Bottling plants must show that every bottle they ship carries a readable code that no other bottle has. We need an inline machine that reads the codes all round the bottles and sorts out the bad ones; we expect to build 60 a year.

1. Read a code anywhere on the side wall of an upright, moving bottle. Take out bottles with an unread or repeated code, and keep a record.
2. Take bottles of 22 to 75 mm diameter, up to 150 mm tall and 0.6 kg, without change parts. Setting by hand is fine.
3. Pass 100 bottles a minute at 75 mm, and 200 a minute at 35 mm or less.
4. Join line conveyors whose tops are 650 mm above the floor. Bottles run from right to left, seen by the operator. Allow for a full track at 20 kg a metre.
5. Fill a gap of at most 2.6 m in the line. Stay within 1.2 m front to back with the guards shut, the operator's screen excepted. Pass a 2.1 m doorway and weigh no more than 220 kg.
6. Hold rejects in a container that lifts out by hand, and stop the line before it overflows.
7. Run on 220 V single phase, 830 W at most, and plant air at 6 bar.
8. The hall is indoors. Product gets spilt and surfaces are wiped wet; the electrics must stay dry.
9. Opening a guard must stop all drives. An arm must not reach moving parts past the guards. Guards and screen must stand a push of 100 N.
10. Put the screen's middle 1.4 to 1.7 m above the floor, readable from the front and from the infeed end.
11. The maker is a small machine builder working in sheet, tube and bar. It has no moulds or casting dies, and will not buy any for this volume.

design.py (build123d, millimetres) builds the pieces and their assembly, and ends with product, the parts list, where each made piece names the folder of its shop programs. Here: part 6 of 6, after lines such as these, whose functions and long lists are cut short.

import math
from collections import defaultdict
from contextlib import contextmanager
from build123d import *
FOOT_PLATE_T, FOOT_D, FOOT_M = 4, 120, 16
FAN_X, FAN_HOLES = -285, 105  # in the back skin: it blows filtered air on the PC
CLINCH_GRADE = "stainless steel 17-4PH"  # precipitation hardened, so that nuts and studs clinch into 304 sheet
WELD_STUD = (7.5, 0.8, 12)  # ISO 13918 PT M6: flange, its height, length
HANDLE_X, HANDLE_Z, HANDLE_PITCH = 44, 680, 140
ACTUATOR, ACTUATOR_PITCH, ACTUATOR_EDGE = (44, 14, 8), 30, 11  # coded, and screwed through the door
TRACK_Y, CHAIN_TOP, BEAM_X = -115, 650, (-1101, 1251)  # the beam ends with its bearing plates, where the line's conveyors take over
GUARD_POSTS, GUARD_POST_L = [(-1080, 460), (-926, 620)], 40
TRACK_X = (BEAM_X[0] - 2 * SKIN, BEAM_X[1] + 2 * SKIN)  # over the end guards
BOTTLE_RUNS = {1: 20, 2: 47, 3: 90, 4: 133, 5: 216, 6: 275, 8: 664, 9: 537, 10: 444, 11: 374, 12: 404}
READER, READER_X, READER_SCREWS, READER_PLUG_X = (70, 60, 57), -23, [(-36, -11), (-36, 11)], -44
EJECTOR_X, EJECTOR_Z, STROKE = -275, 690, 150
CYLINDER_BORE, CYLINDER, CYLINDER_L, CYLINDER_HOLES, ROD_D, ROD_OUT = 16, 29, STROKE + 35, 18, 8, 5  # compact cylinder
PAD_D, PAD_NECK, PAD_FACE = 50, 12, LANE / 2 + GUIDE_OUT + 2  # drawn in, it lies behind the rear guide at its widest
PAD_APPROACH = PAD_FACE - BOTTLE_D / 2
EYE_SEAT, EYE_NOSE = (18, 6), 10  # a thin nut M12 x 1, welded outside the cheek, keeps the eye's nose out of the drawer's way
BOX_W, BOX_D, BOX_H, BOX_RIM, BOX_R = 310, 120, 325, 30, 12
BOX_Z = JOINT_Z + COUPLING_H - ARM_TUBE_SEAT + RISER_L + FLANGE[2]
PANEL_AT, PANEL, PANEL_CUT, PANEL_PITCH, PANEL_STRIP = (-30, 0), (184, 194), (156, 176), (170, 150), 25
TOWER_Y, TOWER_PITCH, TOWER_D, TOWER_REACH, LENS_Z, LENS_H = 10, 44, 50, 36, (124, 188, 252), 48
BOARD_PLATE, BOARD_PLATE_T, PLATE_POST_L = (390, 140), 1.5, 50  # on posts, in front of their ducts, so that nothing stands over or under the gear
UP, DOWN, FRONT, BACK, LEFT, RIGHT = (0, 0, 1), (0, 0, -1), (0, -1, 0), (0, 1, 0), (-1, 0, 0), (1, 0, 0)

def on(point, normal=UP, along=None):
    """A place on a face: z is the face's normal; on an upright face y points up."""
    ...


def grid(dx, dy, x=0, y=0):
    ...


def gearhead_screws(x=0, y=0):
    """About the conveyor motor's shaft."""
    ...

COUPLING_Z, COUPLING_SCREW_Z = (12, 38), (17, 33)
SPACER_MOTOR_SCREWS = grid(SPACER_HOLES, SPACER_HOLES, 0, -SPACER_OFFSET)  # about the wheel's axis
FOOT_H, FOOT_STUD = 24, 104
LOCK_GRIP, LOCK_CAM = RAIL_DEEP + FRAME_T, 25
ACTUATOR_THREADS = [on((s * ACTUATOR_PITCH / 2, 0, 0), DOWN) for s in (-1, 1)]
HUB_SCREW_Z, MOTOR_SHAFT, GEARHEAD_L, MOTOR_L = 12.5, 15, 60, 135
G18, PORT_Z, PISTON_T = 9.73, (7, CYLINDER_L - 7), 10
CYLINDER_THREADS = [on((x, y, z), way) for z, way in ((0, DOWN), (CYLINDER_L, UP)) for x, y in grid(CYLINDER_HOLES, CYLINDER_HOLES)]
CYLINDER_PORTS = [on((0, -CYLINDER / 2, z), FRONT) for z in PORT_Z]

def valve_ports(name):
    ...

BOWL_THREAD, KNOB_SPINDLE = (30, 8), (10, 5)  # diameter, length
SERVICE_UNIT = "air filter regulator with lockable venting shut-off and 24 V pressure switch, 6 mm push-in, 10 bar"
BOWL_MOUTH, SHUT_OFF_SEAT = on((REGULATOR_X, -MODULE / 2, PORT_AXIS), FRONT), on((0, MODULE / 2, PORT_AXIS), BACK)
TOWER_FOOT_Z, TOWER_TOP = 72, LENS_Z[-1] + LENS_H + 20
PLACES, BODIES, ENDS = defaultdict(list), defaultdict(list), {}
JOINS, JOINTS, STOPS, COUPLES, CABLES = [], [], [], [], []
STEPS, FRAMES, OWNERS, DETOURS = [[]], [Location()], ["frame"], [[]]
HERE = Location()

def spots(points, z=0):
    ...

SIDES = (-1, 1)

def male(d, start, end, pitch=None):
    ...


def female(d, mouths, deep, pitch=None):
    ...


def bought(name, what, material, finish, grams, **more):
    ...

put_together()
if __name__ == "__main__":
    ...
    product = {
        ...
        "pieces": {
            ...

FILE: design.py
            **bought("Drag tip", "set screw with brass tip M6 x 16, socket 3", "brass", "brass", 0.157),
            **bought("Ring terminal", "crimp ring terminal M6, blue, 1.5-2.5 mm2", "copper, tinned", "tin", 1.06),
            **bought("Terminal sleeve", "crimp ring terminal M6, blue, 1.5-2.5 mm2", "pvc", "blue plastic", 0.09),
            **bought("Cable clip", "self-adhesive cable clip 20 x 20, for two leads", "PA6", "white plastic", 0.7),
            "Tapping screw 2.9x13": {"bought": "TAPPING 2.9x13", "finish": "stainless steel"},
            "Tapping screw 4.2x9.5": {"bought": "TAPPING 4.2x9.5", "finish": "stainless steel"},
            **bought("Hammer nut M5", "hammer nut for profile 30, slot 8, M5, steel", "mild steel", "zinc steel", 3.2, threads=female(5, [Pos(0, 0, 1.6)], 5.8)),
            **bought("Hammer nut M6", "hammer nut for profile 30, slot 8, M6, steel", "mild steel", "zinc steel", 3.2, threads=female(6, [Pos(0, 0, 1.6)], 5.8)),
            **bought("Slot nut M8", "slide-in T-slot nut, slot 8, M8, 30 long, steel", "mild steel", "zinc steel", 20, threads=female(8, [HERE], 6.5)),
            "Clinch stud": {"bought": "STUD M6x16", "material": CLINCH_GRADE, "finish": "stainless steel"},
            "Earth stud": {"bought": "STUD M6x12"},
            **bought("Weld stud", "capacitor-discharge weld stud ISO 13918 PT M6 x 12, A2", "stainless steel 304", "stainless steel", 2.5, threads=[male(6, (0, 0, WELD_STUD[1]), (0, 0, sum(WELD_STUD[1:])))]),
            **bought("Screw cover", "barbed cover cap for a 9.5 counterbore", "TPE", "#b4b8b6 plastic", 0.4),
            **bought("Mains plug", "European mains plug CEE 7/7, 16 A, 3 m cord 3 x 1.5 mm2", "pvc", "black plastic", 370),
            **bought("Mains plug contacts", "European mains plug CEE 7/7, 16 A, 3 m cord 3 x 1.5 mm2", "brass, nickel plated", "nickel", 7),
            **bought("Wing screw", "wing screw M5 x 10, DIN 316, stainless", "stainless steel 304", "stainless steel", 7, threads=[male(5, (0, 0, 0), (0, 0, -10))]),
            **bought("Guard post", "hexagon standoff M4 x 40, male and female", "brass", "nickel", 13, threads=[male(4, (0, 0, 0), (0, 0, -6)), *female(4, [Pos(0, 0, GUARD_POST_L)], 10)]),
            **bought("Plate post", "hexagon standoff M5 x 50, male and female", "mild steel", "zinc steel", 21, threads=[male(5, (0, 0, 0), (0, 0, -7.5)), *female(5, [Pos(0, 0, PLATE_POST_L)], 10)]),
            **bought("Sprocket key", "parallel key DIN6885 A 8 x 7 x 25, steel C45", "steel C45", "steel", 10),
            **bought("Chain key", "parallel key DIN6885 A 6 x 6 x 20, steel C45", "steel C45", "steel", 5),
            **bought("Idler circlip", "shaft circlip DIN 471 20 x 1.2", "spring steel", "blackened steel", 1.4, flexible=True),
            **bought("Pivot circlip", "shaft circlip DIN 471 48 x 1.75", "spring steel", "blackened steel", 7.9, flexible=True),
            **bought("Thrust circlip", "shaft circlip DIN 471 50 x 2", "spring steel", "blackened steel", 10, flexible=True),
            **bought("Door washer", "nylon spacer washer 6.4 x 12 x 4", "PA6", "white plastic", 0.4),
            **bought("Upper door washer", "nylon spacer washer 6.4 x 12 x 3.5", "PA6", "white plastic", 0.3),
            **bought("Door seal", "self-adhesive door seal, hollow D-profile 16 x 25 in EPDM sponge, made up as a frame 494 x 214", "foam", "black rubber", 120),
            **bought("Back seal", "self-adhesive closed-cell EPDM foam gasket 20 x 4, made up as a frame 1068 x 216", "foam", "black rubber", 30),
            **bought("Foot base", "levelling foot M16 x 100, base 120, 800 kg", "PA6", "black plastic", 130),
            **bought("Foot stud", "levelling foot M16 x 100, base 120, 800 kg", "stainless steel 304", "stainless steel", 185, threads=[male(FOOT_M, (0, 0, FOOT_H + 14), (0, 0, FOOT_H + FOOT_STUD))]),
            **bought("Cam lock barrel", "cam lock 19 x 22, cam 25, keyed alike, with sealing ring", "zinc", "chrome", 25, threads=[male(19, (0, 0, 0), (0, 0, -LOCK_GRIP), 1)]),
            **bought("Cam lock plug", "cam lock 19 x 22, cam 25, keyed alike, with sealing ring", "zinc", "zinc steel", 30),
            **bought("Cam lock nut", "cam lock 19 x 22, cam 25, keyed alike, with sealing ring", "mild steel", "zinc steel", 3, threads=female(19, [Pos(0, 0, 3)], 3, 1)),
            **bought("Strike plate", "self-adhesive strike plate 40 x 14 for magnetic catches", "mild steel", "nickel", 5),
            **bought("Door actuator", "uniquely coded RFID actuator with keeper plate, M4 brass inserts", "PBT-GF30", "black plastic", 14, threads=female(4, ACTUATOR_THREADS, ACTUATOR[2] - 1)),
            **bought("Switching catch", "coded RFID safety switch with holding magnet 20 N, two channels for series wiring, 24 V 0.5 W", "PBT-GF30", "stainless steel", 45),
            **bought("Upper switching catch", "coded RFID safety switch with holding magnet 10 N, two channels for series wiring, 24 V 0.5 W", "PBT-GF30", "stainless steel", 45),
            **bought("Gusset", "die-cast corner bracket 40 x 40 x 28 for slot 8", "aluminium A380", "aluminium", 36),
            **bought("Hinge fixed leaf", "hinge 50 x 76 for profiles, opens 165 degrees", "PA6-GF30", "black plastic", 20),
            **bought("Hinge door leaf", "hinge 50 x 76 for profiles, opens 165 degrees", "PA6-GF30", "black plastic", 18),
            **bought("Bridge handle", "bridge handle 140, with M5 brass inserts", "PA6", "black plastic", 55, threads=female(5, [on((0, s * HANDLE_PITCH / 2, 0), DOWN) for s in SIDES], 10)),
            **bought("Edge trim", "self-adhesive edge trim for 7 mm", "PVC", "black plastic", 30),
            **bought("Pocket grip", "recessed pocket grip 166 x 54", "ABS", "black plastic", 40),
            **bought("Clamping lever", "adjustable clamping lever M8 x 40, lever 63 mm, zinc", "zinc", "#e6e6e4 paint", 88, threads=[male(8, (0, 0, 0), (0, 0, -40))]),
            **bought("Post cap", "ribbed round tube plug for 45 x 3 tube, silver", "LDPE", "#c4c4c4 plastic", 9),
            **bought("Arm cap", "ribbed round tube plug for 40 x 5 tube", "LDPE", "black plastic", 8),
            **bought("Elbow plug", "barbed hole plug 72 mm", "TPE", "#d8d8d2 plastic", 10),
            **bought("Motor grommet", "membrane cable entry for a 50 hole in 2 mm sheet, IP65, pierced for 3 leads", "rubber", "black rubber", 12),
            **bought("Left grommet", "membrane cable entry for a 50 hole in 2 mm sheet, IP65, pierced for 6 leads", "rubber", "black rubber", 12),
            **bought("Right grommet", "membrane cable entry for a 50 hole in 2 mm sheet, IP65, pierced for 7 leads", "rubber", "black rubber", 12),
            **bought("Front grommet", "membrane cable entry for a 50 hole in 2 mm sheet, IP65, pierced for 4 leads", "rubber", "black rubber", 12),
            **bought("Catch grommet", "sealing grommet for a 7 hole in 2 mm sheet and a 4 mm lead, IP65", "rubber", "black rubber", 0.3),
            **bought("Panel grommet", "membrane grommet for a 20 hole in 4 mm sheet, pierced for 2 leads", "rubber", "black rubber", 2.5),
            **bought("Conduit flange", "flanged conduit fitting, bore 34, with gasket and a sealing insert for a 22 mm conduit and two leads, IP65", "PA6", "black plastic", 40),
            **bought("Conduit elbow", "swivel elbow fitting M20 x 1.5 for 22 mm corrugated conduit", "PA6", "black plastic", 22, threads=[male(20, (0, 0, 0), (0, 0, -10))]),
            **bought("Mains gland", "cable gland M20 x 1.5 with strain relief, for 6 to 12 mm", "PA6", "black plastic", 12, threads=[male(20, (0, 0, 0), (0, 0, -9), 1.5)]),
            **bought("Mains gland nut", "lock nut M20 x 1.5 for cable glands", "PA6", "black plastic", 3, threads=female(20, [Pos(0, 0, 5)], 5, 1.5)),
            **bought("Air fitting", "push-in fitting G1/8 for 6 mm tube", "brass", "nickel", 10, threads=[male(G18, (0, 0, 0), (0, 0, -6), 0.907)]),
            **bought("Cylinder fitting", "push-in fitting M5 for 6 mm tube", "brass", "nickel", 6, threads=[male(5, (0, 0, 0), (0, 0, -4))]),
            **bought("Exhaust throttle", "exhaust throttle with silencer G1/8", "brass", "brass", 14, threads=[male(G18, (0, 0, 0), (0, 0, -6), 0.907)]),
            "Drive bearing outer ring": {"bought": "BEARING 6204"},
            "Drive bearing inner ring": {"bought": "BEARING 6204"},
            "Idler bearing outer ring": {"bought": "BEARING 6004"},
            "Idler bearing inner ring": {"bought": "BEARING 6004"},
            **bought("Slat chain", "acetal table-top chain, 25.4 pitch, 114 wide, 186 links", "acetal (POM)", "#38383a plastic", 4300),
            **bought("Roller chain", "roller chain 06B-1, simplex, 46 pitches", "steel", "steel", 180),
            **bought("Shaft sprocket", "sprocket 06B-1, 15 teeth, bore 20, keyway 6", "steel C45", "steel", 141, threads=female(6, [on((17, 0, HUB_SCREW_Z), RIGHT)], 7)),
            **bought("Motor sprocket", "sprocket 06B-1, 15 teeth, bore 15, keyway 5", "steel C45", "steel", 165, threads=female(6, [on((17, 0, HUB_SCREW_Z), RIGHT)], 9.5)),
            **bought("Gearmotor case", "gear motor, 90 frame, permanent-magnet three-phase 220 V 200 W, 3000 rpm, parallel-shaft gearbox 30:1, 16 N m", "aluminium", "#77787a paint", 4200, threads=female(6, spots(gearhead_screws()), 16)),
            **bought("Gearmotor shaft", "gear motor, 90 frame, permanent-magnet three-phase 220 V 200 W, 3000 rpm, parallel-shaft gearbox 30:1, 16 N m", "steel C45", "steel", 112),
            **bought("Spacer motor case", "gear motor with tachometer, 80 frame, 220 V 25 W, gearbox 18:1, 2.7 N m", "aluminium", "black paint", 2150, threads=female(5, [on((*p, 0), DOWN) for p in SPACER_MOTOR_SCREWS], 12)),
            **bought("Spacer motor cap", "gear motor with tachometer, 80 frame, 220 V 25 W, gearbox 18:1, 2.7 N m", "ABS", "#7a1c1c plastic", 60),
            **bought("Spacer motor shaft", "gear motor with tachometer, 80 frame, 220 V 25 W, gearbox 18:1, 2.7 N m", "steel C45", "steel", 39),
            **bought("Encoder body", "incremental encoder 38 mm, 600 pulses, 24 V 1 W", "aluminium", "black paint", 95),
            **bought("Encoder cap", "incremental encoder 38 mm, 600 pulses, 24 V 1 W", "ABS", "#e8c416 plastic", 4),
            **bought("Encoder shaft", "incremental encoder 38 mm, 600 pulses, 24 V 1 W", "stainless steel", "stainless steel", 12),
            **bought("Shaft coupling", "beam coupling 19 x 26 with set screws, bores 8 and 6", "aluminium", "aluminium", 16, threads=[*female(4, [on((0, -9.5, COUPLING_SCREW_Z[0]), FRONT)], 5.5), *female(4, [on((0, -9.5, COUPLING_SCREW_Z[1]), FRONT)], 6.5)]),
            **bought("Cylinder body", "compact air cylinder 16 x 150, inside thread M4, 10 bar, magnetic piston, with reed switch 24 V", "aluminium", "aluminium", 270, threads=[*female(4, CYLINDER_THREADS, 12), *female(5, CYLINDER_PORTS, 5)]),
            **bought("Cylinder rod", "compact air cylinder 16 x 150, inside thread M4, 10 bar, magnetic piston, with reed switch 24 V", "stainless steel", "stainless steel", 75, threads=female(4, [on((0, 0, -ROD_OUT), DOWN)], 10)),
            **bought("Home switch", "compact air cylinder 16 x 150, inside thread M4, 10 bar, magnetic piston, with reed switch 24 V", "PA6", "black plastic", 4),
            **bought("Ejector valve", "pneumatic solenoid valve 5/2, G1/8, 24 V DC", "aluminium", "aluminium", 121, threads=female(G18, valve_ports("Ejector valve").values(), 8, 0.907)),
            **bought("Dump valve", "pneumatic solenoid valve 3/2, G1/8, 24 V DC, closed at rest", "aluminium", "aluminium", 106, threads=female(G18, valve_ports("Dump valve").values(), 8, 0.907)),
            **bought("Filter regulator", SERVICE_UNIT, "aluminium", "#dcdcda paint", 460, threads=female(BOWL_THREAD[0], [BOWL_MOUTH], BOWL_THREAD[1] + 3, 1.5)),
            **bought("Filter bowl", SERVICE_UNIT, "PC", "clear", 18, threads=[male(BOWL_THREAD[0], (0, 0, 0), (0, 0, BOWL_THREAD[1]), 1.5)]),
            **bought("Air shut-off head", SERVICE_UNIT, "PA6", "#2858b0 plastic", 8),
            **bought("Reader", "fixed code reader with ring light, 24 V 8 W, Ethernet", "aluminium", "black paint", 330, threads=[*female(4, spots(READER_SCREWS), 8), *female(12, [on((READER_PLUG_X, 0, -READER[2]), DOWN)], 9, 1)]),
            **bought("Reader plug", "moulded M12 plug, 12 pins, keyed", "TPU", "black plastic", 18, threads=[male(12, (0, 0, 0), (0, 0, -8), 1)]),
            **bought("Photo eye", "diffuse photoelectric sensor with background suppression, M12 nose, 24 V 0.5 W", "PBT-GF30", "#c9c9c6 plastic", 25, threads=[male(12, (0, 0, 0), (0, 0, -EYE_NOSE), 1)]),
            **bought("Beam emitter", "through-beam photoelectric sensor, emitter, M12 nose, 24 V 0.5 W", "PBT-GF30", "#c9c9c6 plastic", 25, threads=[male(12, (0, 0, 0), (0, 0, -EYE_NOSE), 1)]),
            **bought("Beam receiver", "through-beam photoelectric sensor, receiver, M12 nose, 24 V 0.5 W", "PBT-GF30", "#c9c9c6 plastic", 25, threads=[male(12, (0, 0, 0), (0, 0, -EYE_NOSE), 1)]),
            **bought("Eye nut", "sensor nut M12 x 1", "brass", "nickel", 4, threads=female(12, [Pos(0, 0, 4)], 4, 1)),
            "Eye seat nut": {"bought": "ISO4035 M12x1", "finish": "stainless steel"},
            **bought("Sensor box", "sensor distribution box, 4 ports, 24 V", "PBT-GF30", "#d5d5d2 plastic", 70),
            **bought("Touch panel", "touch panel 8 inch, 24 V 10 W, Ethernet, M4 brass inserts", "ABS", "#8d9499 plastic", 800, threads=female(4, [on((*p, 0), DOWN) for p in grid(*PANEL_PITCH)], 5.5)),
            **bought("Glass bed", "touch panel 8 inch, 24 V 10 W, Ethernet, M4 brass inserts", "foam", "black rubber", 0.3),
            **bought("Touch glass", "touch panel 8 inch, 24 V 10 W, Ethernet, M4 brass inserts", "glass", "#27303c plastic", 65),
            **bought("Stop button collar", "emergency stop switch, mushroom head 40, for a 22 hole, two NC contacts, 24 V", "PA6", "chrome", 14, threads=[male(22, (0, 0, -0.5), (0, 0, -11), 1.5)]),
            **bought("Stop button head", "emergency stop switch, mushroom head 40, for a 22 hole, two NC contacts, 24 V", "PA6", "#c81e1e plastic", 12),
            **bought("Stop button ring nut", "emergency stop switch, mushroom head 40, for a 22 hole, two NC contacts, 24 V", "PA6", "grey plastic", 4, threads=female(22, [Pos(0, 0, 6)], 6, 1.5)),
            **bought("Stop button contacts", "emergency stop switch, mushroom head 40, for a 22 hole, two NC contacts, 24 V", "PA6", "grey plastic", 28),
            **bought("Reset button collar", "push button 22 mm, flush, 1 NO, 24 V", "PA6", "chrome", 14, threads=[male(22, (0, 0, -0.5), (0, 0, -11), 1.5)]),
            **bought("Reset button cap", "push button 22 mm, flush, 1 NO, 24 V", "PA6", "#b01c22 plastic", 2),
            **bought("Reset button ring nut", "push button 22 mm, flush, 1 NO, 24 V", "PA6", "grey plastic", 4, threads=female(22, [Pos(0, 0, 6)], 6, 1.5)),
            **bought("Reset button contacts", "push button 22 mm, flush, 1 NO, 24 V", "PA6", "grey plastic", 28),
            **bought("Main switch collar", "enclosed lockable main switch, 2 poles, 250 V 20 A, IP65, with two cord glands", "PA6", "#e8c416 plastic", 14),
            **bought("Main switch knob", "enclosed lockable main switch, 2 poles, 250 V 20 A, IP65, with two cord glands", "PA6", "#c81e1e plastic", 12),
            **bought("Main switch case", "enclosed lockable main switch, 2 poles, 250 V 20 A, IP65, with two cord glands", "PC", "grey plastic", 230),
            **bought("Stop legend", "yellow shroud 60 mm for emergency stop buttons", "ABS", "#f0c814 plastic", 16),
            **bought("Tower light body", "LED tower light 50 mm, three tiers, 24 V 5 W, wall bracket with M5 brass inserts", "ABS", "black plastic", 320, threads=female(5, [on((0, 0, s * TOWER_PITCH / 2), LEFT) for s in SIDES], 10)),
            **bought("Green lens", "LED tower light 50 mm, three tiers, 24 V 5 W, wall bracket with M5 brass inserts", "PC", "#10a050 plastic", 26),
            **bought("Amber lens", "LED tower light 50 mm, three tiers, 24 V 5 W, wall bracket with M5 brass inserts", "PC", "#f2a010 plastic", 26),
            **bought("Red lens", "LED tower light 50 mm, three tiers, 24 V 5 W, wall bracket with M5 brass inserts", "PC", "#e01c24 plastic", 26),
            **bought("DIN rail", "DIN rail 35 x 7.5, EN 60715, 390 long", "mild steel", "zinc steel", 137),
            **bought("Short DIN rail", "DIN rail 35 x 7.5, EN 60715, 310 long", "mild steel", "zinc steel", 109),
            **bought("Wire duct", "slotted wiring duct 25 x 40, 390 long", "PVC", "grey plastic", 75),
            **bought("Circuit breaker", "circuit breaker, 2 poles, 230 V C10, DIN rail", "PC-ABS", "white plastic", 220),
            **bought("Mains filter", "mains filter 250 V 10 A, DIN rail", "PC-ABS", "aluminium", 260),
            **bought("Contactor", "contactor 9 A with mirror contact, coil 24 V, DIN rail", "PC-ABS", "grey plastic", 340),
            **bought("Inverter", "frequency inverter for permanent-magnet motors, 220 V 400 W 2.5 A, DIN rail", "PC-ABS", "dark grey plastic", 850),
            **bought("Power supply", "power supply 220 V to 24 V 150 W, DIN rail", "PC-ABS", "aluminium", 620),
            **bought("Speed controller", "AC motor speed controller 220 V 25 W with capacitor, DIN rail", "PC-ABS", "grey plastic", 280),
            **bought("Safety relay", "safety relay, two channels, monitored reset, three safety contacts and a signal contact, 24 V, DIN rail", "PC-ABS", "#e8c416 plastic", 300),
            **bought("Safety terminals", "multi-level terminal blocks, 6 ways, 24 V, DIN rail", "PC-ABS", "#e8c416 plastic", 130),
            **bought("Terminal row", "fuse terminal blocks, 7 ways, top side bridged, 24 V, fuses 1 to 3 A, DIN rail", "PC-ABS", "grey plastic", 140),
            **bought("Earth terminals", "earth terminal blocks, 4 ways, 2.5 mm2, DIN rail", "PC-ABS", "#7ab030 plastic", 70),
            **bought("PLC", "PLC, 24 inputs, 16 outputs, counter, 24 V 12 W, DIN rail", "PC-ABS", "dark grey plastic", 480),
            **bought("Network switch", "Ethernet switch, 8 ports, 24 V 5 W, DIN rail", "PC-ABS", "black paint", 420),
            **bought("Industrial PC", "fanless industrial PC 24 V 40 W, DIN rail", "PC-ABS", "black paint", 1400),
            **bought("Fan", "fan 120 x 25, 24 V 4 W", "PBT-GF30", "black plastic", 160, threads=female(4, [on((*p, 0), DOWN) for p in grid(FAN_HOLES, FAN_HOLES)], 10)),
            **bought("Air filter", "air filter with mat and louvres, 120 mm, IP54", "ABS", "grey plastic", 45),
            **bought("Cable tag", "flag marker for 6 mm cable", "PVC", "white plastic", 2),
            **bought("Cable marker", "marker sleeve for 6 mm cable, 18 long", "PVC", "white plastic", 0.3),
            **bought("Bottle", "bottle 500 ml with screw cap", "HDPE", "#e4e4ec plastic", 36, prop=True),
            **bought("Bottle cap", "bottle 500 ml with screw cap", "PP", "white plastic", 10, prop=True),
            "Button screw M3x6": {"bought": "ISO7380 M3x6", "finish": "stainless steel"},
            "Button screw M3x8": {"bought": "ISO7380 M3x8", "finish": "stainless steel"},
            "Button screw M4x6": {"bought": "ISO7380 M4x6", "finish": "stainless steel"},
            "Button screw M4x8": {"bought": "ISO7380 M4x8", "finish": "stainless steel"},
            "Button screw M4x10": {"bought": "ISO7380 M4x10", "finish": "stainless steel"},
            "Button screw M4x16": {"bought": "ISO7380 M4x16", "finish": "stainless steel"},
            "Button screw M4x20": {"bought": "ISO7380 M4x20", "finish": "stainless steel"},
            "Button screw M5x8": {"bought": "ISO7380 M5x8", "finish": "stainless steel"},
            "Button screw M5x10": {"bought": "ISO7380 M5x10", "finish": "stainless steel"},
            "Button screw M5x12": {"bought": "ISO7380 M5x12", "finish": "stainless steel"},
            "Button screw M5x16": {"bought": "ISO7380 M5x16", "finish": "stainless steel"},
            "Button screw M5x20": {"bought": "ISO7380 M5x20", "finish": "stainless steel"},
            "Button screw M6x10": {"bought": "ISO7380 M6x10", "finish": "stainless steel"},
            "Button screw M6x12": {"bought": "ISO7380 M6x12", "finish": "stainless steel"},
            "Button screw M8x16": {"bought": "ISO7380 M8x16", "finish": "stainless steel"},
            **bought("One-way screw M4x10", "one-way security screw M4 x 10, button head, A2", "stainless steel 304", "stainless steel", 1.2, threads=[male(4, (0, 0, 0), (0, 0, -10))]),
            "Cap screw M3x25": {"bought": "ISO4762 M3x25", "finish": "stainless steel"},
            "Cap screw M4x10": {"bought": "ISO4762 M4x10", "finish": "stainless steel"},
            "Cap screw M4x25": {"bought": "ISO4762 M4x25", "finish": "stainless steel"},
            "Cap screw M5x10": {"bought": "ISO4762 M5x10", "finish": "stainless steel"},
            "Cap screw M5x16": {"bought": "ISO4762 M5x16", "finish": "stainless steel"},
            "Cap screw M5x20": {"bought": "ISO4762 M5x20", "finish": "stainless steel"},
            "Cap screw M5x25": {"bought": "ISO4762 M5x25", "finish": "stainless steel"},
            "Cap screw M5x70": {"bought": "ISO4762 M5x70", "finish": "stainless steel"},
            "Cap screw M6x12": {"bought": "ISO4762 M6x12", "finish": "stainless steel"},
            "Cap screw M6x16": {"bought": "ISO4762 M6x16", "finish": "stainless steel"},
            "Cap screw M6x20": {"bought": "ISO4762 M6x20", "finish": "stainless steel"},
            "Cap screw M6x30": {"bought": "ISO4762 M6x30", "finish": "stainless steel"},
            "Cap screw M6x40": {"bought": "ISO4762 M6x40", "finish": "stainless steel"},
            "Cap screw M8x25": {"bought": "ISO4762 M8x25", "finish": "stainless steel"},
            "Countersunk screw M4x10": {"bought": "ISO10642 M4x10", "finish": "stainless steel"},
            "Countersunk screw M6x30": {"bought": "ISO10642 M6x30", "finish": "stainless steel"},
            "Countersunk screw M8x25": {"bought": "ISO10642 M8x25", "finish": "stainless steel"},
            "Set screw M4x6": {"bought": "ISO4026 M4x6", "finish": "stainless steel"},
            "Set screw M5x6": {"bought": "ISO4026 M5x6", "finish": "stainless steel"},
            "Set screw M5x8": {"bought": "ISO4026 M5x8", "finish": "stainless steel"},

            "Set screw M5x10": {"bought": "ISO4026 M5x10", "finish": "stainless steel"},
            "Set screw M6x6": {"bought": "ISO4026 M6x6", "finish": "stainless steel"},
            "Set screw M6x8": {"bought": "ISO4026 M6x8", "finish": "stainless steel"},
            "Set screw M6x10": {"bought": "ISO4026 M6x10", "finish": "stainless steel"},
            "Set screw M6x16": {"bought": "ISO4026 M6x16", "finish": "stainless steel"},
            "Set screw M8x8": {"bought": "ISO4026 M8x8", "finish": "stainless steel"},
        },
        "bodies": {"frame": BODIES.pop("frame"), **BODIES},
        "joins": JOINS,
        "joints": JOINTS,
        "stops": STOPS,
        "couples": COUPLES,
        "drives": [
            {"joint": "conveyor", "by": ["Gearmotor case-1", "Gearmotor shaft-1"], "rated": 16, "peak": 24, "speed": 600},
            {"joint": "spacer wheel", "by": ["Spacer motor case-1", "Spacer motor shaft-1"], "rated": 2.7, "peak": 3.5, "speed": 432},
            {"joint": "ejector", "by": ["Cylinder body-1", "Cylinder rod-1"], "rated": 90, "peak": 121, "speed": 800},
        ],
        "tools": [{"on": "Pusher pad-1", "at": [EJECTOR_X, TRACK_Y + PAD_FACE, EJECTOR_Z], "payload_kg": 0.6}],
        "carries": [{"on": ["Rear wear rail-1", "Front wear rail-1"], "newtons": 440}],  # 20 kg of bottles a metre, through the chain
        # The chain runs at up to 25 m/min and pulls 390 N, of which a full track takes 150.
        # A bottle rolls between the spacer's wheel and the back rest, so it advances at half the wheel's rim speed.
        # The wheel touches a 75 mm bottle for 52 mm, and the queue runs free for the rest: at a rim of 15 m/min, 115 pass in a minute, 212 or more apart on the chain.
        # The ejector needs 201 to go out, reverse in 60 ms and clear the lane. If its home switch isn't made again within 0.45 s, the PLC stops the line.
        # Bottles of 35 mm or less: a rim of 18 m/min gives up to 260 a minute, and a short pulse throws a failed one off the chain.
        # The PLC also stops the line when the bin eye stays covered for a second, or when it has counted a drawerful of rejects.
        # Air, 6 bar, all outside the cabinet: lockable shut-off, filter regulator, dump valve, ejector valve, cylinder (121 N at most). The exhaust throttles set the speed.
        # Rails. 220 V 4 A: mains cord, main switch, breaker and filter, then the 24 V supply and the contactor.
        # Behind the contactor: the inverter (2.5 A) for the conveyor motor (1.1 A), and the speed controller for the spacer motor (0.3 A).
        # 24 V 6.3 A, fused in the terminal row: PLC and eyes 0.6 A, PC 1.7 A, network switch 0.2 A, safety relay, door switches and contactor 0.5 A,
        # touch panel 0.4 A, tower light 0.2 A, fan 0.2 A, dump valve 0.1 A, and the trigger board, which feeds four readers (1.4 A) and the ejector valve (0.1 A).
        # The supply feeds the row's bridged top side, and every load leaves below its fuse: touch panel, network switch and fan 1 A, safety relay and PLC 2 A, PC and trigger board 3 A.
        # The encoder goes to the PLC's counter; the infeed eye, the bin eye, the home switch and the pressure switch go straight to its inputs, the trigger beam and two eyes through the sensor box.
        # Readers, touch panel, PC and PLC meet in the network switch.
        # The stop button and the eight door switches lie in series on the safety terminals, and go as one two-channel loop to the safety relay.
        # That drops the contactor, whose mirror contact it watches, and both valves. Its signal contact tells the PLC, which clears its run outputs;
        # the reset button only arms the relay, and the drives start again from the touch panel.
        # Earth: the cord's core has the first stud in the floor to itself; the doors, motors, beam, guard, screen box, supply and inverter each have a wire.
        "cables": CABLES,
        "order": STEPS[0],
        "show": [
            {"move": {"screen arm": -45, "screen": 25, **{f"reader {k} height": 45 for k in range(1, 5)}}, "seconds": 1.4},
            {"move": {"ejector": PAD_APPROACH - 1}, "seconds": 0.15, "steady": True},
            {"move": {"ejector": STROKE, "bottle 7": STROKE - PAD_APPROACH}, "seconds": 0.55, "steady": True},
            {"move": {"ejector": 0}, "seconds": 0.5},
            {"move": {"conveyor": 1080, "spacer wheel": 476, **{f"bottle {k}": run for k, run in BOTTLE_RUNS.items()}}, "seconds": 3.4, "steady": True},
        ],
        "spec": {
            "grams": 165000,
            "size": [TRACK_X[1] - TRACK_X[0], None, BOX_Z + BOX_H / 2 + TOWER_TOP],
            "volts": 220,
            "watts": 830,
            "flows": [{"of": "air", "bar": 6, "in": list(ENDS["air inlet"][0][1] + Vector(UP) * 5), "out": list(ENDS["cylinder push"][0][1] + Vector(UP) * 20), "bore": 2.5}],
        },
    }
